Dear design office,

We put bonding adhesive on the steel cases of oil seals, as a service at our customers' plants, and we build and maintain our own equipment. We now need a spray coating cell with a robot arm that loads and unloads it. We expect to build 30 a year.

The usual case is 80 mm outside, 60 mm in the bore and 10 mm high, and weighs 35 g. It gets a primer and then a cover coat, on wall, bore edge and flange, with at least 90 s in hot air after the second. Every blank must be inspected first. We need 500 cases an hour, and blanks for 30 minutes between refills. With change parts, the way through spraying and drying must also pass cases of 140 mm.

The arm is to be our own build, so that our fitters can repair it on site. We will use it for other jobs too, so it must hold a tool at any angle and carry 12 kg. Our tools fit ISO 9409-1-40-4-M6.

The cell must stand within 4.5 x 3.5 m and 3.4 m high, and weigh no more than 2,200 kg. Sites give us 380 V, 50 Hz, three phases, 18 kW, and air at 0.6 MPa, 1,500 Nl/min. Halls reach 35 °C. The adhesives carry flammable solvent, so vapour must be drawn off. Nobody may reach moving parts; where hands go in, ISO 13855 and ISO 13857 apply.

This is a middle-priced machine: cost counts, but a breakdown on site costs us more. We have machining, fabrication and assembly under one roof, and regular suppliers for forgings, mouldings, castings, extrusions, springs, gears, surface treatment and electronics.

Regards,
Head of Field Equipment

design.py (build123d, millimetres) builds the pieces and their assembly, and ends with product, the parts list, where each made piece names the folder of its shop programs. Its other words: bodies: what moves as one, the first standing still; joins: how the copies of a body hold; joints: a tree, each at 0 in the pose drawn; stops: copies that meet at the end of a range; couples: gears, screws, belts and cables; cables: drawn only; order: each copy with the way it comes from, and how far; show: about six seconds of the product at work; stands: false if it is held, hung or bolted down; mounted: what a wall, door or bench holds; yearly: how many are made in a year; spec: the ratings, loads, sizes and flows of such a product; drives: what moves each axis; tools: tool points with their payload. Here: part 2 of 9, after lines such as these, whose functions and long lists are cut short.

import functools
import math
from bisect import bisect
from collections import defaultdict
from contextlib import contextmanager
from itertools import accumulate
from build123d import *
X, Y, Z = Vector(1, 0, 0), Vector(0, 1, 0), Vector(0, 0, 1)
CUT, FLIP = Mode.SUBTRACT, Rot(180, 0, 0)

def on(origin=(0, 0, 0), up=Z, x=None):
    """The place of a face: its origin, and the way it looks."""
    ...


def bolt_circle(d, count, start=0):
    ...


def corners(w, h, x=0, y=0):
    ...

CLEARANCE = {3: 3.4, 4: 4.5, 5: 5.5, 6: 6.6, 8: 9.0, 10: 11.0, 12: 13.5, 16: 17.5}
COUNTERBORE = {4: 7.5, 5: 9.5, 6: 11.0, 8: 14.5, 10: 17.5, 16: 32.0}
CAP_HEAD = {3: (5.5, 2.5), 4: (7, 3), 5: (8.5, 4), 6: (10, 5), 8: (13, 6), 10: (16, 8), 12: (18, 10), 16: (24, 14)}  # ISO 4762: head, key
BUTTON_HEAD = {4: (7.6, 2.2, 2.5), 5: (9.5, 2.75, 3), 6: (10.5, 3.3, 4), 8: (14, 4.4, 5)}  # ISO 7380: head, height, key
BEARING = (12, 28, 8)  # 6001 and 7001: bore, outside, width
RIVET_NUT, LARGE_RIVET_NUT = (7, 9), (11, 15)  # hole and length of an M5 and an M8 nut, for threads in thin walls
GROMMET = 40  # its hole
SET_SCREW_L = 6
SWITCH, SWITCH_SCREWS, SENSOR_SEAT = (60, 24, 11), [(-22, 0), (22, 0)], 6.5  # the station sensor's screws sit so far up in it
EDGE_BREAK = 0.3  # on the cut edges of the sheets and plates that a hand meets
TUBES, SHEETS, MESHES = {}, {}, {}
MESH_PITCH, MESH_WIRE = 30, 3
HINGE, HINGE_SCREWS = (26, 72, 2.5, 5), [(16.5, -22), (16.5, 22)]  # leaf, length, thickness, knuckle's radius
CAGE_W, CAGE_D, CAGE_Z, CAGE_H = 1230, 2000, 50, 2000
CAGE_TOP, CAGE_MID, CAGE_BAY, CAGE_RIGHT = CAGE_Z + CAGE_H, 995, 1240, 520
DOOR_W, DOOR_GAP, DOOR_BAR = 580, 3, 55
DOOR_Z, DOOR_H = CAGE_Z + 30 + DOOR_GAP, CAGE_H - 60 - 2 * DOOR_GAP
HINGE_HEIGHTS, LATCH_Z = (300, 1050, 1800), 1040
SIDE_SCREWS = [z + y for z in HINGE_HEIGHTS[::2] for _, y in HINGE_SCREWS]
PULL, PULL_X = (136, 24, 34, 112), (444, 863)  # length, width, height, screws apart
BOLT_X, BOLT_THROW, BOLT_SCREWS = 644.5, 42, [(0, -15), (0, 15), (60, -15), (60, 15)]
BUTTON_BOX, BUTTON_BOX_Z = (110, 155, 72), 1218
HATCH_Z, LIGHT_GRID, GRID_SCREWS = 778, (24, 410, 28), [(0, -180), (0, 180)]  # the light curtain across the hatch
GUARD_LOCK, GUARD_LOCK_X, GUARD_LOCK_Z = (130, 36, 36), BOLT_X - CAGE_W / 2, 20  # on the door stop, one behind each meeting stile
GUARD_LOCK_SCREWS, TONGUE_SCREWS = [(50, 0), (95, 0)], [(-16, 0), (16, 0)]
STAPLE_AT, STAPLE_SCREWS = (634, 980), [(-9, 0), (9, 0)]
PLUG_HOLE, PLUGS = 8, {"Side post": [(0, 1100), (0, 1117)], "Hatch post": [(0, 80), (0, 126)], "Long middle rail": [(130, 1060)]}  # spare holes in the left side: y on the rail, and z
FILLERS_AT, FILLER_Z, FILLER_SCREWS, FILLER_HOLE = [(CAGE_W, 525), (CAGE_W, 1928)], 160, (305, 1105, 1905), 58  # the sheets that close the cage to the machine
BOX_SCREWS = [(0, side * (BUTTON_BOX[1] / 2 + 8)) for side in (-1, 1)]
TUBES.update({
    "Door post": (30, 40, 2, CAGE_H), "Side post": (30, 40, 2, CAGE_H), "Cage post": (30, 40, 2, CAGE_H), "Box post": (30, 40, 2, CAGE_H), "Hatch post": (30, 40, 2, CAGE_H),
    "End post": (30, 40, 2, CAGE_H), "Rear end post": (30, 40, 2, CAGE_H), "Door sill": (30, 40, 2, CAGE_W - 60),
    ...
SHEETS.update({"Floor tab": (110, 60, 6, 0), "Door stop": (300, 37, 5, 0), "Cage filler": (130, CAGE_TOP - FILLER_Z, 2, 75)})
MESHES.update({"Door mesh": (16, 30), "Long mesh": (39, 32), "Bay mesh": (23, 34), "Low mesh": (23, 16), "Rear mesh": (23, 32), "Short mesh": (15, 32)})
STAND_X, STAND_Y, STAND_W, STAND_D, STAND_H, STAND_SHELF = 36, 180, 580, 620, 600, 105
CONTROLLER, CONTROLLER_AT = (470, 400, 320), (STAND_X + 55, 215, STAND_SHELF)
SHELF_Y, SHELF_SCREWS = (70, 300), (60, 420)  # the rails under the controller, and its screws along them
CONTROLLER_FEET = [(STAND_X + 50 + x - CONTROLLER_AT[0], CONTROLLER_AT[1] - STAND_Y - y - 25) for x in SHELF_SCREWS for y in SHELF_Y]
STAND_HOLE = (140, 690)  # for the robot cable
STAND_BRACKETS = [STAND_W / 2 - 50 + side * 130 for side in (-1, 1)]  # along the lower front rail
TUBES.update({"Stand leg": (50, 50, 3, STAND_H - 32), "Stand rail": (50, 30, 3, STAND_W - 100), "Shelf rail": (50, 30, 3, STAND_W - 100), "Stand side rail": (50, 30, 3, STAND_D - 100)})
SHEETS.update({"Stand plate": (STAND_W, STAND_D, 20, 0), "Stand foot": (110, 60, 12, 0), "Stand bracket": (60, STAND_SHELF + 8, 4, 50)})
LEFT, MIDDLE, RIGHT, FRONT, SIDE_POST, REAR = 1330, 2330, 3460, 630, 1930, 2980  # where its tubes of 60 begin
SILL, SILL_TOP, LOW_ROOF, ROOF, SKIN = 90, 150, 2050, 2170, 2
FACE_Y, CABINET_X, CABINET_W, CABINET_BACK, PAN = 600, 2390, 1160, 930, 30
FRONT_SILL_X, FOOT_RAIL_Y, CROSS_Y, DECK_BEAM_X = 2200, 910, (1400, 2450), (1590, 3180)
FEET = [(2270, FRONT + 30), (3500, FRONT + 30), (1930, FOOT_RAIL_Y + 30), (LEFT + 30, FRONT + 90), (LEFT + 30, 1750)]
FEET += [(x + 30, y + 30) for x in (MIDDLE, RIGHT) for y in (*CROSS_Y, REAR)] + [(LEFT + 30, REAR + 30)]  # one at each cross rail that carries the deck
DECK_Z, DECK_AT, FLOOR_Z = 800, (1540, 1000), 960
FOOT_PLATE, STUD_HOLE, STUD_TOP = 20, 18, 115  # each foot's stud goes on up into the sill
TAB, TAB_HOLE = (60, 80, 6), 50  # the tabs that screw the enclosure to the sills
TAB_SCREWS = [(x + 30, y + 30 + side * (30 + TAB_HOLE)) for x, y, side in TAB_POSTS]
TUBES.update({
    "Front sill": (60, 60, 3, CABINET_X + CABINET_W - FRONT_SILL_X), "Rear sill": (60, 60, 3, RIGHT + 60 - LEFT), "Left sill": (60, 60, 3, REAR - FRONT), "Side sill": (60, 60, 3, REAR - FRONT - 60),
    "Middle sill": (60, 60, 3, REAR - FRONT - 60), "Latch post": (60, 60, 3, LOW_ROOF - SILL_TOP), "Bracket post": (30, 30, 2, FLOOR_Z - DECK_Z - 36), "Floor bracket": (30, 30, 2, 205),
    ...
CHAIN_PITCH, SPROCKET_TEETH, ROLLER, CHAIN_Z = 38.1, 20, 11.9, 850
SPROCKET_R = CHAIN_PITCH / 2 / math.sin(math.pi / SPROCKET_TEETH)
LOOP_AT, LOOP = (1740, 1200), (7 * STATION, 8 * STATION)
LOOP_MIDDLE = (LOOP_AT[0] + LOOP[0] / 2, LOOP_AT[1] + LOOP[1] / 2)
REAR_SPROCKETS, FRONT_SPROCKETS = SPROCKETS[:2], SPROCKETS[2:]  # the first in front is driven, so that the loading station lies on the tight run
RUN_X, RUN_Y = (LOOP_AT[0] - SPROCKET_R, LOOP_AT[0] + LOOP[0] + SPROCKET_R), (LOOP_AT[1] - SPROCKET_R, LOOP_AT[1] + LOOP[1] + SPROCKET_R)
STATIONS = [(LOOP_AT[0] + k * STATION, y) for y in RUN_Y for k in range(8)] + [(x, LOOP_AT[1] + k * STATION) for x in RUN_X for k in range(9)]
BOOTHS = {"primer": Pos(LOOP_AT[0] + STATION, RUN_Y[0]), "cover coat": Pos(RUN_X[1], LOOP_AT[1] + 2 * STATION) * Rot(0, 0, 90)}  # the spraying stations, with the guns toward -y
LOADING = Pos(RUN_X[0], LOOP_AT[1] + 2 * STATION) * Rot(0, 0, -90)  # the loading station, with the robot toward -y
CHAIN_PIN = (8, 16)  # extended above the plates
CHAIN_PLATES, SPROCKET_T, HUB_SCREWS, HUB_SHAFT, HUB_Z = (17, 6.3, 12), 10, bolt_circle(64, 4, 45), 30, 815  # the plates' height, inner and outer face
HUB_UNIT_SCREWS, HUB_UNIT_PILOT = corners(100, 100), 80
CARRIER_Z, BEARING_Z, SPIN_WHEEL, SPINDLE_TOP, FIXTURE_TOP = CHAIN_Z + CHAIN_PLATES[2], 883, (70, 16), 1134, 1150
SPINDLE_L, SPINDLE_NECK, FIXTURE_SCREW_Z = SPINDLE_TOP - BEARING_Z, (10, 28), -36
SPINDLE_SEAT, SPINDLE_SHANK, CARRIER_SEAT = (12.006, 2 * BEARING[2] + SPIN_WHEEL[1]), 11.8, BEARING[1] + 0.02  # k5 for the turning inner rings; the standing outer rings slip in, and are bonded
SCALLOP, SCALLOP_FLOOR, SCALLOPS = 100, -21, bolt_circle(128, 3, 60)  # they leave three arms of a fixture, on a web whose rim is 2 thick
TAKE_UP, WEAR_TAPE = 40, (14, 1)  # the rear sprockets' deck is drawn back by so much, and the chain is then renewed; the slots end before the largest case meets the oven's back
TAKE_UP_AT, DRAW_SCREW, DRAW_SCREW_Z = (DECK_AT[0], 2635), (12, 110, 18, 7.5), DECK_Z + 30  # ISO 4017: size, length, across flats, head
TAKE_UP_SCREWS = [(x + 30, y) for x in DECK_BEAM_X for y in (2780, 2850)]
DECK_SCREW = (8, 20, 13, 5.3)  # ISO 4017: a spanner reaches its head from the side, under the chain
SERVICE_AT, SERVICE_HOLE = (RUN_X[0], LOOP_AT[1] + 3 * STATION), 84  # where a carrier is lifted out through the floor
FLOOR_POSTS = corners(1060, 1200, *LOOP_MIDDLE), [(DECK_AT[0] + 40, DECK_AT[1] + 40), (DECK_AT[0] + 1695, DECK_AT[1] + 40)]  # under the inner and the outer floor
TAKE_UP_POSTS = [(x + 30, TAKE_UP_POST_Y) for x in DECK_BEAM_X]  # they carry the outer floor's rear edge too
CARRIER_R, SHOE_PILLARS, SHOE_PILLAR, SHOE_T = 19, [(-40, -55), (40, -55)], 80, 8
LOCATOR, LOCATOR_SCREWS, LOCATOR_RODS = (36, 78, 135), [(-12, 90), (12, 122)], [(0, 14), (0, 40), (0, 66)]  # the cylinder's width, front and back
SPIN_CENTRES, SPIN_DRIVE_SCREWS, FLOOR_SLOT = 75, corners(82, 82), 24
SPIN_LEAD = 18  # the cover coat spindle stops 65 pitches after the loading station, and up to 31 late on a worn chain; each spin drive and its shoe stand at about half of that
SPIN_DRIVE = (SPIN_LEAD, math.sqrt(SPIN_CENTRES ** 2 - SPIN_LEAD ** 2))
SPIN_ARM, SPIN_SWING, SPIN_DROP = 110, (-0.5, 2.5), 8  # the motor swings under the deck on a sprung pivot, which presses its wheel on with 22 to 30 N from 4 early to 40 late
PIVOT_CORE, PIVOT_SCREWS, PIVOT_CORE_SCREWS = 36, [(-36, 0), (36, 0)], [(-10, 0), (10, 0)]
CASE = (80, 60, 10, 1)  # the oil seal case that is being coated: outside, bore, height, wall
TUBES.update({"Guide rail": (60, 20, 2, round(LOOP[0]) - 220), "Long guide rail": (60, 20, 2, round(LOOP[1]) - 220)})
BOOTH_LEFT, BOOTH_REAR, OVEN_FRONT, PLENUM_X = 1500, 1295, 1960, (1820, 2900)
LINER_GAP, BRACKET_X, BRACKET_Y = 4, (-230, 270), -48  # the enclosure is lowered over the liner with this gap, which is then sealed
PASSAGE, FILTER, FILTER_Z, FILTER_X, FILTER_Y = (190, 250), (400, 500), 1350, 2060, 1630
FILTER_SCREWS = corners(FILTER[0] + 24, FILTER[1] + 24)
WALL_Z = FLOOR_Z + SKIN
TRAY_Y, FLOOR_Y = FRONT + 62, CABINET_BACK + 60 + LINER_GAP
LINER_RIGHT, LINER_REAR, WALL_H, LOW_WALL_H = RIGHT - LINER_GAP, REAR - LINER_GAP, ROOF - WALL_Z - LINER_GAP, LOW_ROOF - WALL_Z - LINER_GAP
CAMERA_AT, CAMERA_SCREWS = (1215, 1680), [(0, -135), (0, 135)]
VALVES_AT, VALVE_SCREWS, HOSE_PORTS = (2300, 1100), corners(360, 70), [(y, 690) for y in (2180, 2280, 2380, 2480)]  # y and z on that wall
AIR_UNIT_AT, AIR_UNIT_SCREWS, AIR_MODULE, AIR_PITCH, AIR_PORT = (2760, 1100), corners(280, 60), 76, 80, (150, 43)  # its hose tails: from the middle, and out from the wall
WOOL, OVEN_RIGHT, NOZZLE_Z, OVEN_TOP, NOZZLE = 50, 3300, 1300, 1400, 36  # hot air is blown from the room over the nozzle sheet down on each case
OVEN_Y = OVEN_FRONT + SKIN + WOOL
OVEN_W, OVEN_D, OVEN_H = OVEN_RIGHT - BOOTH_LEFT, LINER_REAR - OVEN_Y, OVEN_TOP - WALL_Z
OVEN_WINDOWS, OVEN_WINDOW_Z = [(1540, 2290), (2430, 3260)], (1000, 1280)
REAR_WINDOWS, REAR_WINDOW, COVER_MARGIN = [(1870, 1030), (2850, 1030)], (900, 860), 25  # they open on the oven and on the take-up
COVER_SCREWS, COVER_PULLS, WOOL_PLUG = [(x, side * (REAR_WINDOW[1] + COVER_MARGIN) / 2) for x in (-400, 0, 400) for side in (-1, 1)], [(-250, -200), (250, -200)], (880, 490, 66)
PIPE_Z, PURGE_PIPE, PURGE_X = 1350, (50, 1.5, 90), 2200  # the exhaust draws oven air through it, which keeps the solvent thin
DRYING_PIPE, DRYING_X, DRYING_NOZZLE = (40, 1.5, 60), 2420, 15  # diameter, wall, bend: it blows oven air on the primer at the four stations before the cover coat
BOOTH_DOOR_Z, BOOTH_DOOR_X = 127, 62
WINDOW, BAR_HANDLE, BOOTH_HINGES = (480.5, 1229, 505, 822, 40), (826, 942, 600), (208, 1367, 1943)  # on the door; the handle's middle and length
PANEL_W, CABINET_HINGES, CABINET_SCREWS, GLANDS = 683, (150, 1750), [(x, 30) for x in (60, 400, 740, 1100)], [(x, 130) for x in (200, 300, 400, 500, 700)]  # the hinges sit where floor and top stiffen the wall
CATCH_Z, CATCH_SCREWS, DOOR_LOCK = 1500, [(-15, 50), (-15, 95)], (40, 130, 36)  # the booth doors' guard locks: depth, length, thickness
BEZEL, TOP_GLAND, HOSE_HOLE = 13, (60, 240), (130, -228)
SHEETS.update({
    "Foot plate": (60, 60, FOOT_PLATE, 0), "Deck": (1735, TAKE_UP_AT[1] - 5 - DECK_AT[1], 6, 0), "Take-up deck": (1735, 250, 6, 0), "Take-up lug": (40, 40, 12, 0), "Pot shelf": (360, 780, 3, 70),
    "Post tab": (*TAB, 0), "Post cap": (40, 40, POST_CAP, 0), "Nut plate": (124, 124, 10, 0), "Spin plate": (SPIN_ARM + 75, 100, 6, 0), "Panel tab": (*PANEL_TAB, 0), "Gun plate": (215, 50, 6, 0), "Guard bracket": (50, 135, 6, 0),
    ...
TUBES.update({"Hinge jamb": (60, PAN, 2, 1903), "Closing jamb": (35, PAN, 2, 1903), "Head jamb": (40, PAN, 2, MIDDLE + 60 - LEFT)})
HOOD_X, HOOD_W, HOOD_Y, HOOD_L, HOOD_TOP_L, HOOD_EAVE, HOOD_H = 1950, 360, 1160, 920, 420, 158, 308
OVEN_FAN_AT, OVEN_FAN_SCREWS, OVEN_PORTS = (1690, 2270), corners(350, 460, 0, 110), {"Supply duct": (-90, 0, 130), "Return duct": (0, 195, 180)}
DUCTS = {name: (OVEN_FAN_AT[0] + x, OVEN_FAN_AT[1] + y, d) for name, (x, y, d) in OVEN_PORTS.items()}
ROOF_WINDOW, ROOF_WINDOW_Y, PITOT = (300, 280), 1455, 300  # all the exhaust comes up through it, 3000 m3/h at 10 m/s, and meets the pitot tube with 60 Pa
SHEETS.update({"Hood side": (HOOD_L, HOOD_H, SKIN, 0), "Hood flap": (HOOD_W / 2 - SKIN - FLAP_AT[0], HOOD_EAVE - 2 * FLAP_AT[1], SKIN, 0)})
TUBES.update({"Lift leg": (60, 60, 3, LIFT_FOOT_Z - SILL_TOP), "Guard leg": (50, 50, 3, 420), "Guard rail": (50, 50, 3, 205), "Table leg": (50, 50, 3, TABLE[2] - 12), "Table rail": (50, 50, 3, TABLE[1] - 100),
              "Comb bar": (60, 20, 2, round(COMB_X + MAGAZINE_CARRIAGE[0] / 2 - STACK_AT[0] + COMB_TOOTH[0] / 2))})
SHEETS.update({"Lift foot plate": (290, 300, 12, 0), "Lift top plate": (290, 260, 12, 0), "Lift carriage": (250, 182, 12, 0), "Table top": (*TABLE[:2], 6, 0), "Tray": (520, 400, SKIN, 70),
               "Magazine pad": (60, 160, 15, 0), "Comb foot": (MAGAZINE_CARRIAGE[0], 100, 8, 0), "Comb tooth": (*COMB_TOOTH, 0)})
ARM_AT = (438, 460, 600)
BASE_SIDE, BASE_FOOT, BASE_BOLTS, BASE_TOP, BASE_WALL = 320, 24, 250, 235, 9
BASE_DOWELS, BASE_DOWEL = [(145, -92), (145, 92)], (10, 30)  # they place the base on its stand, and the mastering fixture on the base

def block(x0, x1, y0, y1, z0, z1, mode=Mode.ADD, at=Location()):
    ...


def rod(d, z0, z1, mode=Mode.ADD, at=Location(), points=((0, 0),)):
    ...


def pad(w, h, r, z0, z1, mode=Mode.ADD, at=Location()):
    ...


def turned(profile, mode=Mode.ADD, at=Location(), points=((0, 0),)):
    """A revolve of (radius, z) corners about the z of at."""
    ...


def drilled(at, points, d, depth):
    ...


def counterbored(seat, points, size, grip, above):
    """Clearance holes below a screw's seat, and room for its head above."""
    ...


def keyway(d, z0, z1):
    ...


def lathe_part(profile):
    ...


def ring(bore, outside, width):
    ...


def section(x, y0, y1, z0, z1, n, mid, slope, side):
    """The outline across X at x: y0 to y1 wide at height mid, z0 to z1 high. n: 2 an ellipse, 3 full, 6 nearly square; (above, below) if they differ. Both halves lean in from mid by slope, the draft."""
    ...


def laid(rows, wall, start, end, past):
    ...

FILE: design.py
def lofted(rows, wall=0.0, start=None, end=None, side=0, past=1.0, draft=1.5, at=Plane.XY):
    """A smooth solid along X through rows (x, y0, y1, z0, z1, n, mid); n and mid may be left off; mid = z0 (a flat bottom) is for solid bodies with square or dome ends only.
    start, end: (depth, "dome", "y", "z" or "flat") closes that end inside the first or last x, round or with an edge radius, and the next row lies further in than depth; None cuts it square and leaves it open.
    With wall: the room inside, which runs past an open end. side: 1 or -1 gives only what lies above or below mid; a room then reaches 1 past it, so that a half shell is the one less the other. at: where X, Y and Z lie."""
    rows = [(*r[:6], r[6] - side * bool(wall)) for r in laid(rows, wall, start, end, past)]
    near = [(rows[max(k - 1, 0)], rows[min(k + 1, len(rows) - 1)]) for k in range(len(rows))]
    steep = [min(math.hypot(1, max(abs(b[1] - a[1]), abs(b[2] - a[2])) / (b[0] - a[0])), 4) for a, b in near]
    return Solid.make_loft([at * section(*r, math.tan(math.radians(draft)) * s, side) for r, s in zip(rows, steep)])


# ---- Pieces ----


def box_tube(name, *holes):
    """A length of tube along z. holes: (face, points, diameter, depth)."""
    width, depth, wall, length = TUBES[name]
    with BuildPart() as tube:
        with BuildSketch():
            RectangleRounded(width, depth, 1.5 * wall)
            RectangleRounded(width - 2 * wall, depth - 2 * wall, 0.5 * wall, mode=CUT)
        extrude(amount=length)
        for hole in holes:
            if hole[1]:
                drilled(*hole)
    return tube.part


def sheet(name, flanges=""):
    """A sheet from the origin, with flanges turned up on its left, right, bottom and top edges."""
    width, height, t, depth = SHEETS[name]
    x0, x1, y0, y1 = 2 * t * ("l" in flanges), width - 2 * t * ("r" in flanges), 2 * t * ("b" in flanges), height - 2 * t * ("t" in flanges)
    block(x0, x1, y0, y1, 0, t)
    edges = {"l": ((x0, y1), -X, y1 - y0), "r": ((x1, y0), X, y1 - y0), "b": ((x0, y0), -Y, x1 - x0), "t": ((x1, y1), Y, x1 - x0)}
    gap = t if len(flanges) > 2 else 0
    for side in flanges:
        (x, y), out, length = edges[side]
        with BuildSketch(Plane(Vector(x, y) + Z.cross(out) * gap, out, out.cross(Z))) as section:
            with BuildLine():
                RadiusArc((0, 0), (2 * t, 2 * t), -2 * t)
                Polyline((2 * t, 2 * t), (2 * t, depth), (t, depth), (t, 2 * t))
                RadiusArc((t, 2 * t), (0, t), t)
                Line((0, t), (0, 0))
            make_face()
        extrude(section.sketch, length - 2 * gap, dir=Z.cross(out))


def panel(name, flanges="", windows=(), holes=()):
    """windows: (x, y, width, height, corner radius); holes: (diameter, points)."""
    t = SHEETS[name][2]
    with BuildPart() as part:
        sheet(name, flanges)
        for x, y, width, height, corner in windows:
            pad(width, height, corner, 0, t, CUT, Pos(x, y))
        for d, points in holes:
            rod(d, 0, t, CUT, points=points)
    return part.part


def deburred(blank, edge, thickness=SKIN):
    """A sheet or plate whose outline and windows are broken on both sides, with a flap wheel before it is coated."""
    if not edge:
        return blank
    with BuildPart() as skin:
        add(blank)
        cut_faces = [face for face in faces() if face.area < 0.51 * thickness * face.outer_wire().length]
        chamfer([rim for face in cut_faces for rim in face.edges() if rim.length > 80 and (rim.geom_type == GeomType.LINE or rim.radius > GROMMET)], edge)
    return skin.part


def wire_mesh(name):
    """Welded wire mesh, its wires drawn square and in one plane."""
    across, up = MESHES[name]
    square = lambda x, y, w, h: Wire.make_polygon([(x, y), (x + w, y), (x + w, y + h), (x, y + h)])
    field = MESH_PITCH - MESH_WIRE
    fields = [square(MESH_WIRE + i * MESH_PITCH, MESH_WIRE + j * MESH_PITCH, field, field) for i in range(across) for j in range(up)]
    return Solid.extrude(Face(square(0, 0, across * MESH_PITCH + MESH_WIRE, up * MESH_PITCH + MESH_WIRE), fields), Z * MESH_WIRE)


def hinge_leaf(side):
    """Half a butt hinge on z = 0, its pin along y; side 1 has the middle knuckle."""
    leaf, length, thick, r = HINGE
    pin = on((0, 0, r), Y)
    with BuildPart() as half:
        block(*sorted((side * 1.5, side * (leaf + 1))), -length / 2, length / 2, 0, thick)
        rod(2 * r + 0.4, -length / 2, length / 2, CUT, pin)
        for y0, y1 in [(-11.9, 11.9)] if side > 0 else [(-length / 2, -12), (12, length / 2)]:
            rod(2 * r, y0, y1, at=pin)
            block(*sorted((0, side * (r + 2))), y0, y1, 0.1, thick)
        rod(5.05 if side > 0 else 5, -length / 2, length / 2, CUT if side > 0 else Mode.ADD, pin)
        rod(CLEARANCE[5], 0, thick, CUT, points=[(side * x, y) for x, y in HINGE_SCREWS])
    return half.part


def make_screw(standard, d, length):
    with BuildPart() as screw:
        tip = 0.08 * d
        if standard == "ISO4762":
            (head, hexagon), high = CAP_HEAD[d], d
            turned([(0, -length), (d / 2 - tip, -length), (d / 2, tip - length), (d / 2, 0), (head / 2, 0), (head / 2, 0.9 * d), (head / 2 - 0.1 * d, d), (0, d)])
        else:
            head, high, hexagon = BUTTON_HEAD[d]
            turned([(0, -length), (d / 2 - tip, -length), (d / 2, tip - length), (d / 2, 0), (head / 2, 0), (head / 2, 0.15 * high), (0.42 * head, 0.55 * high), (0.65 * hexagon, high), (0, high)])
        with BuildSketch(Plane.XY.offset(high)):
            RegularPolygon(hexagon / 2, 6, major_radius=False)
        extrude(amount=-0.55 * high, mode=CUT)
    return screw.part


def make_bearing_inner_ring():
    return ring(BEARING[0], 17.1, BEARING[2])


def make_bearing_outer_ring():
    return ring(17.3, *BEARING[1:])


def make_pinion_bearing_inner_ring():
    return ring(BEARING[0], 17.1, BEARING[2])


def make_pinion_bearing_outer_ring():
    return ring(17.3, *BEARING[1:])


def rivet_nut(size, hole, length):
    return lathe_part([(size / 2, 0), (hole / 2, 0), (hole / 2, -length), (size / 2, -length)])


def make_large_rivet_nut():
    return rivet_nut(8, *LARGE_RIVET_NUT)


def make_earth_stud():
    return lathe_part([(0, 0), (10, 0), (10, 3), (7, 3), (7, 5), (5.5, 5), (5.5, 10), (3, 10), (3, 16), (0, 16)])


def make_set_screw():
    with BuildPart() as screw:
        turned([(0, -SET_SCREW_L), (1.25, -SET_SCREW_L), (2, 0.75 - SET_SCREW_L), (2, 0), (0, 0)])
        with BuildSketch():
            RegularPolygon(1, 6, major_radius=False)
        extrude(amount=-2.5, mode=CUT)
    return screw.part


def make_rivet_nut():
    return rivet_nut(5, *RIVET_NUT)


def make_hinge_leaf():
    return hinge_leaf(-1)


def make_hinge_flap():
    return hinge_leaf(1)


def make_black_hinge_leaf():
    return hinge_leaf(-1)


def make_black_hinge_flap():
    return hinge_leaf(1)


def make_grommet():
    r = GROMMET / 2
    return lathe_part([(r - 3, -3), (r + 0.8, -3), (r + 1.5, 0), (r, 0), (r, 2), (r + 4, 2), (r + 4, 5), (r - 3, 5)])


def make_supply_gland():
    r = GROMMET / 2
    return lathe_part([(r - 4, -12), (r, -12), (r, 2), (r + 5, 2), (r + 5, 8), (r + 2, 8), (r + 2, 28), (r - 5, 36), (9, 36), (9, 24), (r - 4, 16)])


def switch():
    with BuildPart() as case:
        pad(*SWITCH[:2], 3, 0, SWITCH[2])
        rod(CLEARANCE[4], 0, SWITCH[2], CUT, points=SWITCH_SCREWS)
    return case.part


def make_blank_sensor():
    return switch()


def make_station_sensor():
    """Its screw heads are sunk, so that the carriers' flanges pass 3 under it."""
    with BuildPart() as sensor:
        add(switch())
        rod(COUNTERBORE[4], SENSOR_SEAT, SWITCH[2], CUT, points=SWITCH_SCREWS)
    return sensor.part


# Cage and stand


def tube_front(name):
    """The face of a tube that looks toward -y, with x across it and y along it."""
    return on((0, -TUBES[name][1] / 2, 0), -Y)


def tube_back(name):
    return on((0, TUBES[name][1] / 2, 0), Y)


def hinge_holes(x, foot):
    return [(x, z - foot + y) for z in HINGE_HEIGHTS for _, y in HINGE_SCREWS]


def lock_rail_holes(door):
    """Along the rail from its left end; the rail lies with its x down."""
    start = 33 + DOOR_BAR + door * (DOOR_W + 4)
    pulls = [(0, PULL_X[door] + side * PULL[3] / 2 - start) for side in (-1, 1)]
    return pulls + [(z, BOLT_X + x - start) for x, z in BOLT_SCREWS[2:] if door]


def mesh_name(name):
    return f"welded wire mesh {MESH_PITCH} x {MESH_PITCH} x {MESH_WIRE}, {MESHES[name][0]} by {MESHES[name][1]} fields"


def mesh_grams(name):
    return round(MESHES[name][0] * MESHES[name][1] * 2 * MESH_PITCH * math.pi * MESH_WIRE ** 2 / 4 * 0.00785)


def make_door_post():
    return box_tube("Door post", (tube_front("Door post"), hinge_holes(0, CAGE_Z), RIVET_NUT[0], 2), (tube_back("Door post"), [(0, CAGE_Z - z) for z in SIDE_SCREWS], RIVET_NUT[0], 2))


FILLER_NUT_Y = (FILLERS_AT[0][1] + SHEETS["Cage filler"][3] - FILLER_HOLE, FILLERS_AT[1][1] + FILLER_HOLE)


def plug_holes(name):
    """In the face of a post that looks out of the cage's left side."""
    return on((-15, 0, 0), -X), [(y, CAGE_Z - z) for y, z in PLUGS[name]], PLUG_HOLE, 2


def make_hole_plug():
    r = PLUG_HOLE / 2
    return lathe_part([(0, -5), (r - 0.5, -5), (r + 0.5, -2), (r, -2), (r, 0), (r + 1.5, 0), (r + 1, 1.2), (0, 1.2)])


def make_side_post():
    return box_tube("Side post", (tube_front("Side post"), [(0, z - CAGE_Z) for z in SIDE_SCREWS], CLEARANCE[5], 2), (tube_back("Side post"), [(0, CAGE_Z - z) for z in SIDE_SCREWS], 10.5, 2), plug_holes("Side post"))


def make_end_post():
    return box_tube("End post", (on((15, 0, 0), X), [(FILLER_NUT_Y[0] - CAGE_RIGHT - 20, z - CAGE_Z) for z in FILLER_SCREWS], RIVET_NUT[0], 2))


def make_rear_end_post():
    return box_tube("Rear end post", (tube_front("Rear end post"), [(FILLER_NUT_Y[1] - CAGE_D + 15, z - CAGE_Z) for z in FILLER_SCREWS], RIVET_NUT[0], 2))


def make_cage_filler(edge=EDGE_BREAK):
    """Welded to the machine and screwed to the cage; the notch clears the side fascia."""
    width, height, t, depth = SHEETS["Cage filler"]
    with BuildPart() as filler:
        sheet("Cage filler", "l")
        block(LEFT - SKIN - CAGE_W, width, 0, LOW_ROOF - ROOF + SHEETS["Side fascia"][1], 0, t, CUT)
        drilled(on((0, 0, FILLER_HOLE), -X), [(z - FILLER_Z, 0) for z in FILLER_SCREWS], CLEARANCE[6], t)
    return deburred(filler.part, edge)


def make_box_post():
    return box_tube("Box post", (on((-15, 0, BUTTON_BOX_Z - CAGE_Z), -X), BOX_SCREWS, RIVET_NUT[0], 2), (tube_back("Box post"), [(0, CAGE_Z - HATCH_Z + z) for _, z in GRID_SCREWS], RIVET_NUT[0], 2))


def make_hatch_post():
    return box_tube("Hatch post", (tube_front("Hatch post"), [(0, HATCH_Z - CAGE_Z + z) for _, z in GRID_SCREWS], RIVET_NUT[0], 2), plug_holes("Hatch post"))


def make_shelf_rail():
    return box_tube("Shelf rail", (tube_front("Shelf rail"), [(0, x) for x in SHELF_SCREWS], 17, 3), (tube_back("Shelf rail"), [(0, -x) for x in SHELF_SCREWS], CLEARANCE[8], 3))


def make_hinge_stile():
    return box_tube("Hinge stile", (tube_front("Hinge stile"), hinge_holes(15 - DOOR_BAR / 2, DOOR_Z), RIVET_NUT[0], 2))


def meeting_stile(name, more=()):
    front = [(0, LATCH_Z - DOOR_Z + z) for x, z in BOLT_SCREWS[:2]] + list(more)
    return box_tube(name, (tube_front(name), front, RIVET_NUT[0], 2), (tube_back(name), [(x, DOOR_GAP - GUARD_LOCK_Z) for x, _ in TONGUE_SCREWS], RIVET_NUT[0], 2))


def make_meeting_stile():
    return meeting_stile("Meeting stile")


def make_lock_stile():
    return meeting_stile("Lock stile", [(STAPLE_AT[0] - BOLT_X + x, STAPLE_AT[1] - DOOR_Z) for x, _ in STAPLE_SCREWS])


def make_left_lock_rail():
    return box_tube("Left lock rail", (tube_front("Left lock rail"), lock_rail_holes(0), RIVET_NUT[0], 2))


def make_right_lock_rail():
    return box_tube("Right lock rail", (tube_front("Right lock rail"), lock_rail_holes(1), RIVET_NUT[0], 2))


def make_cage_post():
    return box_tube("Cage post")


def make_door_sill():
    return box_tube("Door sill")


def make_long_rail():
    return box_tube("Long rail")


def make_long_middle_rail():
    return box_tube("Long middle rail", (tube_front("Long middle rail"), [(z - CAGE_MID - 45, y - 80) for y, z in PLUGS["Long middle rail"]], PLUG_HOLE, 2))


def make_bay_rail():
    return box_tube("Bay rail")


def make_short_rail():
    return box_tube("Short rail")


def make_short_middle_rail():
    return box_tube("Short middle rail")


def make_cage_foot():
    return box_tube("Cage foot")


def make_door_rail():
    return box_tube("Door rail")


def make_stand_leg():
    return box_tube("Stand leg")


def make_stand_rail():
    """One piece for all four: the lower front one has its holes outward, for the brackets."""
    return box_tube("Stand rail", (on((-25, 0, 0), -X, Z), [(x, 0) for x in STAND_BRACKETS], LARGE_RIVET_NUT[0], 3))


def make_stand_bracket():
    """Ties the stand's front rail to the floor."""
    width, _, thick, foot = SHEETS["Stand bracket"]
    with BuildPart() as bracket:
        add(panel("Stand bracket", "b", holes=[(CLEARANCE[8], [(width / 2, STAND_SHELF - 15)])]))
        drilled(on((width / 2, thick, foot - 20), Y), [(0, 0)], 13, thick)
    return bracket.part


def make_stand_side_rail():
    return box_tube("Stand side rail")


def make_door_mesh():
    return wire_mesh("Door mesh")


def make_long_mesh():
    return wire_mesh("Long mesh")


def make_bay_mesh():
    return wire_mesh("Bay mesh")


def make_low_mesh():
    return wire_mesh("Low mesh")


def make_rear_mesh():
    return wire_mesh("Rear mesh")


def make_short_mesh():
    return wire_mesh("Short mesh")


def make_door_stop():
    """Each door's tongue reaches its guard lock through a window."""
    middle = SHEETS["Door stop"][0] / 2
    return panel("Door stop", windows=[(middle + side * GUARD_LOCK_X, GUARD_LOCK_Z, 50, 18, 3) for side in (-1, 1)],
                 holes=[(5, [(middle + side * (GUARD_LOCK_X + x), GUARD_LOCK_Z) for side in (-1, 1) for x, _ in GUARD_LOCK_SCREWS])])


def make_guard_lock():
    length, width, depth = GUARD_LOCK
    with BuildPart() as lock:
        pad(length, width, 3, 0, depth, at=Pos(length / 2 - 24, 0))
        block(-14, 14, -2, 2, 0, depth - 4, CUT)  # the tongue's slot
        rod(CLEARANCE[5], 0, depth, CUT, points=GUARD_LOCK_SCREWS)
    return lock.part


def make_door_tongue():
    with BuildPart() as tongue:
        pad(44, 14, 2, 0, 2)
        block(-9, 9, -1, 1, 2, 32)
        block(-4, 4, -1, 1, 18, 26, CUT)  # for the locking bolt
        rod(CLEARANCE[5], 0, 2, CUT, points=TONGUE_SCREWS)
    return tongue.part


def make_light_grid():
    width, length, depth = LIGHT_GRID
    with BuildPart() as bar:
        pad(width, length, 3, 0, depth)
        counterbored(Pos(0, 0, 3), GRID_SCREWS, 5, 3, depth)
    return bar.part


def make_stand_foot():
    return panel("Stand foot", holes=[(13, [(22, 30)])])


def make_floor_tab():
    return panel("Floor tab", holes=[(13, [(22, 30)])])


def make_stand_plate(edge=EDGE_BREAK):
    x, y = ARM_AT[0] - STAND_X, ARM_AT[1] - STAND_Y
    return deburred(panel("Stand plate", holes=[(16, corners(BASE_BOLTS, BASE_BOLTS, x, y)), (BASE_DOWEL[0] - 0.02, [(x + dx, y + dy) for dx, dy in BASE_DOWELS]), (70, [(STAND_HOLE[0] - STAND_X, STAND_HOLE[1] - STAND_Y)])]), edge, SHEETS["Stand plate"][2])


def make_door_pull():
    length, width, height, apart = PULL
    with BuildPart() as pull:
        with BuildSketch(Plane.XZ):
            RectangleRounded(length, 2 * height, 12)
            RectangleRounded(apart - 22, 2 * height - 18, 8, mode=CUT)
            Rectangle(length, height, align=(Align.CENTER, Align.MAX), mode=CUT)
        extrude(amount=width / 2, both=True)
        counterbored(Pos(0, 0, 6), bolt_circle(apart, 2), 5, 6, height)
    return pull.part


BOLT_AXIS = on((0, 0, 9), X)


def make_bolt_case():
    with BuildPart() as case:
        pad(100, 42, 3, 0, 2, at=Pos(28, 0))
        for x in (-22, 46):
            block(x, x + (14 if x < 0 else 32), -8, 8, 2, 17)
        rod(12.2, -30, 90, CUT, BOLT_AXIS)
        rod(CLEARANCE[5], 0, 2, CUT, points=BOLT_SCREWS)
    return case.part


def make_bolt():
    with BuildPart() as bolt:
        rod(12, -66, 100, at=BOLT_AXIS)
        block(-8, 46 - BOLT_THROW, -7, 7, 5.5, 16)
        block(-8, 14, -78, -9, 13, 16)
        block(-8, 46 - BOLT_THROW, -10, -6, 13, 16)
        pad(6, 26, 2.5, 13, 16, CUT, Pos(3, STAPLE_AT[1] - LATCH_Z))
    return bolt.part


def make_bolt_keeper():
    with BuildPart() as keeper:
        pad(26, 42, 3, 0, 2)
        block(-13, 13, -9, 9, 2, 18)
        rod(13, -20, 20, CUT, BOLT_AXIS)
        rod(CLEARANCE[5], 0, 2, CUT, points=BOLT_SCREWS[:2])
    return keeper.part


def make_padlock_staple():
    with BuildPart() as staple:
        pad(30, 34, 4, 0, 2)
        pad(20, 22, 8, -1.5, 1.5, at=on((0, 0, 13), X))
        block(-1.5, 1.5, -10, 10, 2, 12)
        rod(9, -2, 2, CUT, on((0, 0, 16), X))
        rod(CLEARANCE[5], 0, 2, CUT, points=STAPLE_SCREWS)
    return staple.part


def make_button_box():
    width, height, depth = BUTTON_BOX
    with BuildPart() as box:
        pad(width, height, 6, 0, depth)
        pad(24, height + 30, 4, 0, 3)
        rod(18, height / 2, height / 2 + 18, at=on((30, 0, depth / 2), -Y))
        rod(CLEARANCE[5], 0, 3, CUT, points=[(0, -height / 2 - 8), (0, height / 2 + 8)])
    return box.part


def make_box_buttons():
    with BuildPart() as buttons:
        pad(34, 76, 16, 0, 2)
        rod(28, 2, 14, points=[(0, -19), (0, 19)])
    return buttons.part


def mushroom():
    return lathe_part([(0, 0), (12, 0), (12, 14), (20, 16), (20, 23), (14, 28), (0, 29)])


def make_box_stop_button():
    return mushroom()


CONTROLLER_NAME = "robot controller, 200 V 3 kVA, with six-axis amplifier and stop circuit"


def make_controller():
    width, height, depth = CONTROLLER
    with BuildPart() as case:
        block(0, width, 0, height, -depth, -22)
        block(4, width - 4, 4, height - 4, -22, -20)
        pad(width, height - 14, 4, -20, 0, at=Pos(width / 2, height / 2 + 7))  # door
        with BuildSketch(), Locations((88, 362), (88, 156)), GridLocations(12, 0, 9, 1):
            Rectangle(6, 24)
        extrude(amount=-6, mode=CUT)  # louvres
        rod(16, 0, 4, points=[(425, 225)])  # lock
        rod(40, -depth - 30, -depth, points=[(70, 330)])  # robot cable
        drilled(on(up=-Y), CONTROLLER_FEET, 8, 12)
    return case.part


def make_controller_panel():
    with BuildPart() as face:
        block(160, 335, 288, 390, 0, 2)
        block(335, 412, 288, 368, 0, 2)
        rod(24, 2, 14, points=[(190, 352), (245, 352), (245, 318)])  # mode switch, start, lamp
        rod(52, 2, 5, points=[(297, 337)])  # the stop button's collar
        rod(54, 2, 8, points=[(375, 330)])
        block(368, 382, 304, 356, 8, 24)  # breaker
    return face.part


def make_controller_fan():
    with BuildPart() as grille:
        rod(110, 0, 5)
        rod(102, 1, 5, CUT)
        rod(30, 0, 5)
        for angle in (45, 135):
            block(-52, 52, -2, 2, 0, 5, at=Rot(0, 0, angle))
    return grille.part


def make_controller_socket():
    with BuildPart() as flap:
        pad(36, 30, 4, 0, 4)
    return flap.part


def make_controller_stop_button():
    return mushroom()


# Machine frame and skins

def sill(name, start, nuts, feet):
    """Lies with its x up. nuts, feet: places along it."""
    return box_tube(name, (on((30, 0, 0), X, Z), [(c - start, 0) for c in nuts], LARGE_RIVET_NUT[0], 3), (on((-30, 0, 0), -X, Z), [(c - start, 0) for c in feet], STUD_HOLE, 3))


def feet_along(sill_x):
    return [y for x, y in FEET if x == sill_x + 30 and y < REAR]

def make_front_sill():
    return sill("Front sill", FRONT_SILL_X, [CABINET_X + x for x, y in CABINET_SCREWS], [x for x, y in FEET if y == FRONT + 30])


def make_rear_sill():
    return sill("Rear sill", LEFT, [], [x for x, y in FEET if y == REAR + 30])


def make_left_sill():
    return sill("Left sill", FRONT, [y for x, y in TAB_SCREWS[:2]], feet_along(LEFT))


def make_side_sill():
    return sill("Side sill", FRONT + 60, [y for x, y in TAB_SCREWS[2:]], feet_along(RIGHT))


def make_foot_rail():
    return sill("Foot rail", LEFT + 60, [], [x for x, y in FEET if y == FOOT_RAIL_Y + 30])


def make_fan_bearer():
    return sill("Fan bearer", LEFT + 60, [OVEN_FAN_AT[0] + x for x, y in OVEN_FAN_SCREWS[:2]], [])


def make_latch_post():
    return box_tube("Latch post", (on((-30, 0, CATCH_Z - SILL_TOP), -X), CATCH_SCREWS, RIVET_NUT[0], 3))


def make_post_tab():
    return panel("Post tab", holes=[(CLEARANCE[10], [(TAB[0] / 2, TAB_HOLE)])])


def make_post_cap():
    return panel("Post cap", holes=[(8, [(20, 20)])])


def make_pot_shelf(edge=EDGE_BREAK):
    """A tray of 18 l, which holds what a pot can spill. Its corners are welded shut."""
    return deburred(panel("Pot shelf", "lrbt"), edge, SHEETS["Pot shelf"][2])


def make_middle_sill():
    return sill("Middle sill", FRONT + 60, [], feet_along(MIDDLE))


def make_outrigger():
    return box_tube("Outrigger")


def make_eave_rail():
    return box_tube("Eave rail")


def make_frame_rail():
    return box_tube("Frame rail")


def make_long_frame_rail():
    return box_tube("Long frame rail")


def make_frame_post():
    return box_tube("Frame post")


def make_roof_beam():
    return box_tube("Roof beam")


def make_roof_cross_beam():
    return box_tube("Roof cross beam")


def make_deck_leg():
    return box_tube("Deck leg")


def make_deck_beam():
    return sill("Deck beam", DECK_AT[1] + 10, [y for x, y in TAKE_UP_SCREWS[:2]], [])


def make_take_up_post():
    return box_tube("Take-up post", (tube_front("Take-up post"), [(0, DRAW_SCREW_Z - DECK_Z)], CLEARANCE[DRAW_SCREW[0]], TUBES["Take-up post"][1]))


def make_floor_post():
    return box_tube("Floor post")


def make_bracket_post():
    return box_tube("Bracket post")


def make_floor_bracket():
    return box_tube("Floor bracket")


def make_guide_rail():
    return box_tube("Guide rail")


def make_long_guide_rail():
    return box_tube("Long guide rail")


def make_closing_jamb():
    return box_tube("Closing jamb")


def make_head_jamb():
    return box_tube("Head jamb")


def make_lift_leg():
    return box_tube("Lift leg")


def make_guard_leg():
    return box_tube("Guard leg")


def make_guard_rail():
    return box_tube("Guard rail")


def make_table_leg():
    return box_tube("Table leg")


def make_table_rail():
    return box_tube("Table rail")


def make_hinge_jamb():
    return box_tube("Hinge jamb", (tube_front("Hinge jamb"), [(BOOTH_DOOR_X - 1 - 30 - x, z - BOOTH_DOOR_Z + y) for z in BOOTH_HINGES for x, y in HINGE_SCREWS], RIVET_NUT[0], 2))


def make_foot_plate():
    return panel("Foot plate", holes=[(16, [(30, 30)])])


def make_side_panel(edge=EDGE_BREAK):
    return deburred(panel("Side panel"), edge)


def make_valve_panel(edge=EDGE_BREAK):
    here = lambda points: [(y - SIDE_POST - 60, z - SILL_TOP) for y, z in points]
    return deburred(panel("Valve panel", holes=[(RIVET_NUT[0], here((at[0] + y, at[1] + z) for at, spots in ((VALVES_AT, VALVE_SCREWS), (AIR_UNIT_AT, AIR_UNIT_SCREWS)) for y, z in spots)), (GROMMET, here(HOSE_PORTS))]), edge)


def make_rear_panel(edge=EDGE_BREAK):
    middles = [(x - LEFT, z - SILL_TOP) for x, z in REAR_WINDOWS]
    return deburred(panel("Rear panel", windows=[(*middle, *REAR_WINDOW, 10) for middle in middles], holes=[(RIVET_NUT[0], [(x + sx, y + sy) for x, y in middles for sx, sy in COVER_SCREWS])]), edge)


COVER_PULL_SCREWS = [(x + dx, y) for x, y in COVER_PULLS for dx, _ in bolt_circle(PULL[3], 2)]


def make_rear_cover(edge=EDGE_BREAK):
    here = lambda points: [(x + SHEETS["Rear cover"][0] / 2, y + SHEETS["Rear cover"][1] / 2) for x, y in points]
    return deburred(panel("Rear cover", holes=[(CLEARANCE[5], here(COVER_SCREWS)), (RIVET_NUT[0], here(COVER_PULL_SCREWS))]), edge)


def make_side_fascia(edge=EDGE_BREAK):
    return deburred(panel("Side fascia"), edge)


def make_low_roof(edge=EDGE_BREAK):
    return deburred(panel("Low roof"), edge)


def make_drip_tray():
    return panel("Drip tray", "b", holes=[(GROMMET, [(x - BOOTH_LEFT, y - TRAY_Y) for x, y in booth_spots([HOSE_HOLE])[:1]])])


def make_fascia():
    return panel("Fascia", "lrbt")


def make_roof(edge=EDGE_BREAK):
    nuts = [(OVEN_FAN_AT[0] + x - LEFT, OVEN_FAN_AT[1] + y - FRONT) for x, y in OVEN_FAN_SCREWS]
    return deburred(panel("Roof", windows=[(HOOD_X + HOOD_W / 2 - LEFT, ROOF_WINDOW_Y - FRONT, *ROOF_WINDOW, 20)], holes=[(LARGE_RIVET_NUT[0] + 2, nuts), *((d + 6, [(x - LEFT, y - FRONT)]) for x, y, d in DUCTS.values())]), edge)


def make_levelling_foot():
    with BuildPart() as foot:
        turned([(0, 0), (40, 0), (40, 7), (14, 16), (8, 22), (8, STUD_TOP), (0, STUD_TOP)])
        with BuildSketch(Plane.XY.offset(SILL - FOOT_PLATE - 13)):
            RegularPolygon(12, 6, major_radius=False)
        extrude(amount=13)
    return foot.part


def booth_spots(points):
    return [tuple((booth * Pos(*p)).position)[:2] for booth in BOOTHS.values() for p in points]


def hub_holes(sprockets):
    return [(HUB_UNIT_PILOT + 0.2, sprockets), (CLEARANCE[8], [(x + sx, y + sy) for x, y in sprockets for sx, sy in HUB_UNIT_SCREWS])]


def make_deck(edge=EDGE_BREAK):
    here = lambda points: [(x - DECK_AT[0], y - DECK_AT[1]) for x, y in points]
    loading = lambda points: here(tuple((LOADING * Pos(*p)).position)[:2] for p in points)
    spin = lambda points, along: here(booth_spots([(SPIN_DRIVE[0] + along + x, SPIN_DRIVE[1] + y) for x, y in points]))
    deck = panel("Deck", windows=[(*here([LOOP_MIDDLE])[0], 900, 1050, 60)],
                 holes=[*hub_holes(here(FRONT_SPROCKETS)), (86, spin([(0, 0)], 0)), (PIVOT_CORE + 2, spin([(0, 0)], SPIN_ARM)),
                        (6, spin(PIVOT_SCREWS, SPIN_ARM) + here(booth_spots([(SPIN_LEAD + x, y) for x, y in SHOE_PILLARS])) + loading(SHOE_PILLARS)), (CLEARANCE[5], loading(LOCATOR_SCREWS))])
    return deburred(deck, edge, SHEETS["Deck"][2])


def make_take_up_deck():
    """Carries both rear sprockets and the guide rails between them, and slides on the deck beams."""
    here = lambda points: [(x - TAKE_UP_AT[0], y - TAKE_UP_AT[1]) for x, y in points]
    slots = [(x, y - TAKE_UP / 2, CLEARANCE[8], TAKE_UP + CLEARANCE[8], 4) for x, y in here(TAKE_UP_SCREWS)]
    return panel("Take-up deck", windows=slots, holes=hub_holes(here(REAR_SPROCKETS)))


def make_take_up_lug():
    return panel("Take-up lug", holes=[(DRAW_SCREW[0], [(20, DRAW_SCREW_Z - DECK_Z - 6)])])


def hexagon_screw(size, length, flats, head):
    with BuildPart() as screw:
        with BuildSketch():
            RegularPolygon(flats / 2, 6, major_radius=False)
        extrude(amount=head)
        turned([(0, -length), (size / 2 - 1, -length), (size / 2, 1 - length), (size / 2, 0), (0, 0)])
    return screw.part


def make_draw_screw():
    return hexagon_screw(*DRAW_SCREW)


def make_deck_screw():
    return hexagon_screw(*DECK_SCREW)


def make_slot_washer():
    return ring(8.4, 16, 1.6)


def make_outer_floor():
    """The slot is wider at the back, for the take-up; there the oven draws its fresh air."""
    here = lambda points: [(x - BOOTH_LEFT, y - FLOOR_Y) for x, y in points]
    width, length = (side + 2 * SPROCKET_R + FLOOR_SLOT for side in LOOP)
    return panel("Outer floor", windows=[(*here([(LOOP_MIDDLE[0], LOOP_MIDDLE[1] + TAKE_UP / 2)])[0], width, length + TAKE_UP, SPROCKET_R + FLOOR_SLOT / 2)],
                 holes=[(GROMMET, here(booth_spots([HOSE_HOLE])[1:])), (SERVICE_HOLE, here([SERVICE_AT])), (10, here(FLOOR_POSTS[1] + TAKE_UP_POSTS))])


INNER_FLOOR_AT = (RUN_X[0] + FLOOR_SLOT / 2, RUN_Y[0] + FLOOR_SLOT / 2)


def make_inner_floor():
    width, length = SHEETS["Inner floor"][:2]
    with BuildPart() as floor:
        pad(width, length, SPROCKET_R - FLOOR_SLOT / 2, 0, SKIN, at=Pos(width / 2, length / 2))
        for d, points in ((SERVICE_HOLE, [SERVICE_AT]), (10, FLOOR_POSTS[0])):
            rod(d, 0, SKIN, CUT, Pos(*(-c for c in INNER_FLOOR_AT)), points)
    return floor.part


def passage(x, thick=SKIN):
    pad(PASSAGE[0], 2 * PASSAGE[1], 15, 0, thick, CUT, Pos(x, 0))


def pipe_hole(x, pipe, thick=SKIN):
    rod(pipe[0] + 0.2, 0, thick, CUT, Pos(x - BOOTH_LEFT, PIPE_Z - WALL_Z))


def filter_window(x):
    at = Pos(x, FILTER_Z - WALL_Z)
    pad(*FILTER, 5, 0, SKIN, CUT, at)
    rod(RIVET_NUT[0], 0, SKIN, CUT, at, FILTER_SCREWS)


def cross_wall(name, filtered):
    with BuildPart() as wall:
        sheet(name)
        block(MIDDLE - LINER_GAP - BOOTH_LEFT, RIGHT, LOW_WALL_H, ROOF, 0, SKIN, CUT)
        for x in RUN_X:
            passage(x - BOOTH_LEFT)
        pipe_hole(DRYING_X, DRYING_PIPE)
        if filtered:
            filter_window(FILTER_X - BOOTH_LEFT)
        else:
            pipe_hole(PURGE_X, PURGE_PIPE)
    return wall.part


def make_booth_wall():
    return cross_wall("Booth wall", True)


def make_oven_wall():
    return cross_wall("Oven wall", False)


def make_plenum_side():
    return panel("Plenum side")


def make_booth_lip():
    return panel("Booth lip")


def make_gun_plate():
    return panel("Gun plate")


def make_guard_bracket():
    return panel("Guard bracket")


def make_booth_side():
    """Its flange shuts the primer booth off from the robot's cell."""
    return panel("Booth side", "r", holes=[(RIVET_NUT[0], [(BOOTH_REAR - CAMERA_AT[0], CAMERA_AT[1] - WALL_Z + z) for _, z in CAMERA_SCREWS])])


def make_tunnel_wall():
    with BuildPart() as wall:
        sheet("Tunnel wall")
        passage(RUN_Y[0] - FLOOR_Y - 5)
        block(0, 30, 0, PASSAGE[1], 0, SKIN, CUT)
    return wall.part


def make_filter_wall():
    with BuildPart() as wall:
        sheet("Filter wall")
        filter_window(FILTER_Y - BOOTH_REAR - SKIN)
    return wall.part


def make_filter():
    with BuildPart() as cassette:
        pad(FILTER[0] + 44, FILTER[1] + 44, 5, 0, 3)
        pad(FILTER[0] - 4, FILTER[1] - 4, 5, -45, 0)
        rod(CLEARANCE[5], 0, 3, CUT, points=FILTER_SCREWS)
    return cassette.part


# The oven: a stainless box in mineral wool


def oven_mouth(thick):
    with BuildPart() as front:
        block(0, OVEN_W, 0, OVEN_H, 0, thick)
        for x in RUN_X:
            passage(x - BOOTH_LEFT, thick)
        pipe_hole(DRYING_X, DRYING_PIPE, thick)
        pipe_hole(PURGE_X, PURGE_PIPE, thick)
    return front.part


def make_oven_front():
    return oven_mouth(SKIN)


def make_oven_side():
    return panel("Oven side")


def make_oven_back():
    low, high = OVEN_WINDOW_Z
    return panel("Oven back", windows=[((x0 + x1) / 2 - BOOTH_LEFT, (low + high) / 2 - WALL_Z, x1 - x0, high - low, 10) for x0, x1 in OVEN_WINDOWS])


def duct_holes(x0, y0, *names, play=0.4):
    return [(d + play, [(x - x0, y - y0)]) for x, y, d in map(DUCTS.get, names)]


def make_nozzle_sheet():
    x0, y0 = BOOTH_LEFT + SKIN, OVEN_Y + SKIN
    return panel("Nozzle sheet", holes=[(NOZZLE, [(x - x0, y - y0) for x, y in STATIONS if y > y0 and math.dist((x, y), DUCTS["Return duct"][:2]) > 110]), *duct_holes(x0, y0, "Return duct")])


def make_oven_lid():
    return panel("Oven lid", holes=duct_holes(BOOTH_LEFT, OVEN_Y, *DUCTS))


def make_front_wool():
    return oven_mouth(WOOL)


def make_side_wool():
    with BuildPart() as slab:
        block(0, OVEN_D + WOOL, 0, OVEN_H + SKIN, 0, WOOL)
    return slab.part


def make_lid_wool():
    with BuildPart() as slab:
        block(-WOOL, OVEN_W + WOOL, -WOOL, OVEN_D, 0, WOOL)
        for d, points in duct_holes(BOOTH_LEFT, OVEN_Y, *DUCTS, play=41):
            rod(d, 0, WOOL, CUT, points=points)
    return slab.part


def make_floor_wool():
    """Lies under the inner floor, clear of the spindles' wheels."""
    reach = SPROCKET_R - SPIN_WHEEL[0] / 2 - 7
    back = REAR_SPROCKETS[0][1] + reach
    with BuildPart() as slab:
        pad(LOOP[0] + 2 * reach, back - OVEN_Y, reach, -WOOL, 0, at=Pos(LOOP_MIDDLE[0], (back + OVEN_Y) / 2))
        for post in FLOOR_POSTS[0][:2]:
            pad(50, 50, 3, -WOOL, 0, CUT, Pos(*post))
    return slab.part


def make_wool_plug():
    with BuildPart() as slab:
        pad(*WOOL_PLUG[:2], 10, 0, WOOL_PLUG[2])
    return slab.part


def duct(name, tail):
    """Stands on the oven's lid; its inner pipe reaches down into the oven and up into the fan."""
    r, top = DUCTS[name][2] / 2, ROOF - OVEN_TOP - SKIN
    return lathe_part([(r - 0.6, -tail), (r, -tail), (r, 0), (r + 20, 0), (r + 20, top - 5), (r, top - 5), (r, top + 10), (r - 0.6, top + 10)])


def make_supply_duct():
    return duct("Supply duct", 10)


def make_return_duct():
    return duct("Return duct", OVEN_TOP + SKIN - NOZZLE_Z + 8)


def make_purge_pipe():
    d, wall, length = PURGE_PIPE
    return ring(d - 2 * wall, d, length)


DRYING_STATIONS = [x - DRYING_X for x, y in STATIONS if y == RUN_Y[0] and x > DRYING_X]
DRYING_LEGS = (math.floor(OVEN_Y + SKIN - RUN_Y[0]), 700)


def make_drying_pipe():
    d, wall, bend = DRYING_PIPE
    with BuildPart() as pipe:
        with BuildLine() as path:
            FilletPolyline((0, DRYING_LEGS[0]), (0, 0), (DRYING_LEGS[1], 0), radius=bend)
        with BuildSketch(Plane.XZ.offset(-DRYING_LEGS[0])):
            Circle(d / 2)
            Circle(d / 2 - wall, mode=CUT)
        sweep(path=path.wire())
        rod(DRYING_NOZZLE, -d, 0, CUT, points=[(x, 0) for x in DRYING_STATIONS])
    return pipe.part


def make_pipe_cap():
    return round_bar(DRYING_PIPE[0], SKIN)


# Conveyor

def make_sprocket():
    seat, tip = ROLLER / 2 + 0.1, SPROCKET_R + 7
    with BuildPart() as sprocket:
        with BuildSketch():
            Circle(tip)
            with BuildSketch(mode=Mode.PRIVATE) as gap:
                Circle(seat)
                Polygon((-0.5 * seat, -0.866 * seat), (12, -15.9), (12, 15.9), (-0.5 * seat, 0.866 * seat), align=None)
            with PolarLocations(SPROCKET_R, SPROCKET_TEETH):
                add(gap.sketch, mode=CUT)
            Circle(23.15, mode=CUT)
            with Locations(*HUB_SCREWS):
                Circle(CLEARANCE[8] / 2, mode=CUT)
            with PolarLocations(75, 4):
                Circle(24, mode=CUT)
        extrude(amount=SPROCKET_T)
    return sprocket.part


HUB_TOP = CHAIN_Z - SPROCKET_T / 2 - HUB_Z
SPROCKET_HUB_PROFILE = [(HUB_SHAFT / 2 + 0.01, 0), (25, 0), (25, HUB_TOP - 14), (42, HUB_TOP - 14), (42, HUB_TOP), (23, HUB_TOP), (23, HUB_TOP + 9.5), (22.5, HUB_TOP + 10), (HUB_SHAFT / 2 + 0.01, HUB_TOP + 10)]
CARRIER_PROFILE = [(CHAIN_PIN[0] / 2 - 0.015, 0), (8, 0), (8, 5), (29, 5), (32, 7), (32, 10), (CARRIER_R, 10), (CARRIER_R, 37), (14.5, 37), (CARRIER_SEAT / 2, 36.5), (CARRIER_SEAT / 2, BEARING_Z - CARRIER_Z), (11, BEARING_Z - CARRIER_Z), (11, 17), (CHAIN_PIN[0] / 2 - 0.015, 17)]
SPIN_WHEEL_PROFILE = [(5.985, 0), (8.5, 0), (8.5, 2), (SPIN_WHEEL[0] / 2, 2), (SPIN_WHEEL[0] / 2, SPIN_WHEEL[1] - 1), (SPIN_WHEEL[0] / 2 - 1, SPIN_WHEEL[1]), (5.985, SPIN_WHEEL[1])]
FIXTURE_PROFILE = [(SPINDLE_NECK[0] / 2, -44), (11, -44), (11, -28), (33, SCALLOP_FLOOR - 2), (33, SCALLOP_FLOOR + 1), (46, -18), (46, -3), (CASE[0] / 2 + 4.7, -3), (CASE[0] / 2 + 0.2, -7.5), (CASE[0] / 2 + 0.2, -9), (32, -9), (32, -14), (SPINDLE_NECK[0] / 2, -14)]

FIXTURE_SCREW = on((11, 0, FIXTURE_SCREW_Z), X)


def make_sprocket_hub():
    with BuildPart() as hub:
        turned(SPROCKET_HUB_PROFILE)
        keyway(HUB_SHAFT, 0, HUB_TOP + 10)
        drilled(Pos(0, 0, HUB_TOP), HUB_SCREWS, 8, 14)
    return hub.part


def make_carrier():
    return lathe_part(CARRIER_PROFILE)


def make_spin_wheel():
    return lathe_part(SPIN_WHEEL_PROFILE)


def make_fixture():
    """Three arms centre the case by its lowest 1.5 mm and leave its wall and rim open to the spray. A set screw holds it on the spindle's neck, so that it comes off for cleaning or for another size of case."""
    with BuildPart() as fixture:
        turned(FIXTURE_PROFILE)
        rod(SCALLOP, SCALLOP_FLOOR, 0, CUT, points=SCALLOPS)
        drilled(FIXTURE_SCREW, [(0, 0)], 4, 8)
    return fixture.part


def make_nut_plate():
    return panel("Nut plate", holes=[(56, [(62, 62)]), (8, [(x + 62, y + 62) for x, y in HUB_UNIT_SCREWS])])


def shoe_outline():
    with BuildSketch() as outline:
        Polygon((60, -70), (60, -CARRIER_R - 6), (25, -CARRIER_R), (-25, -CARRIER_R), (-60, -CARRIER_R - 6), (-60, -70), align=None)
        with Locations(*SHOE_PILLARS):
            SlotOverall(14, CLEARANCE[6], rotation=90, mode=CUT)
    return outline.sketch


def make_backing_shoe():
    """Backs a carrier against the sprung friction wheel, along 50 of the chain."""
    with BuildPart() as shoe:
        extrude(shoe_outline(), SHOE_T)
    return shoe.part
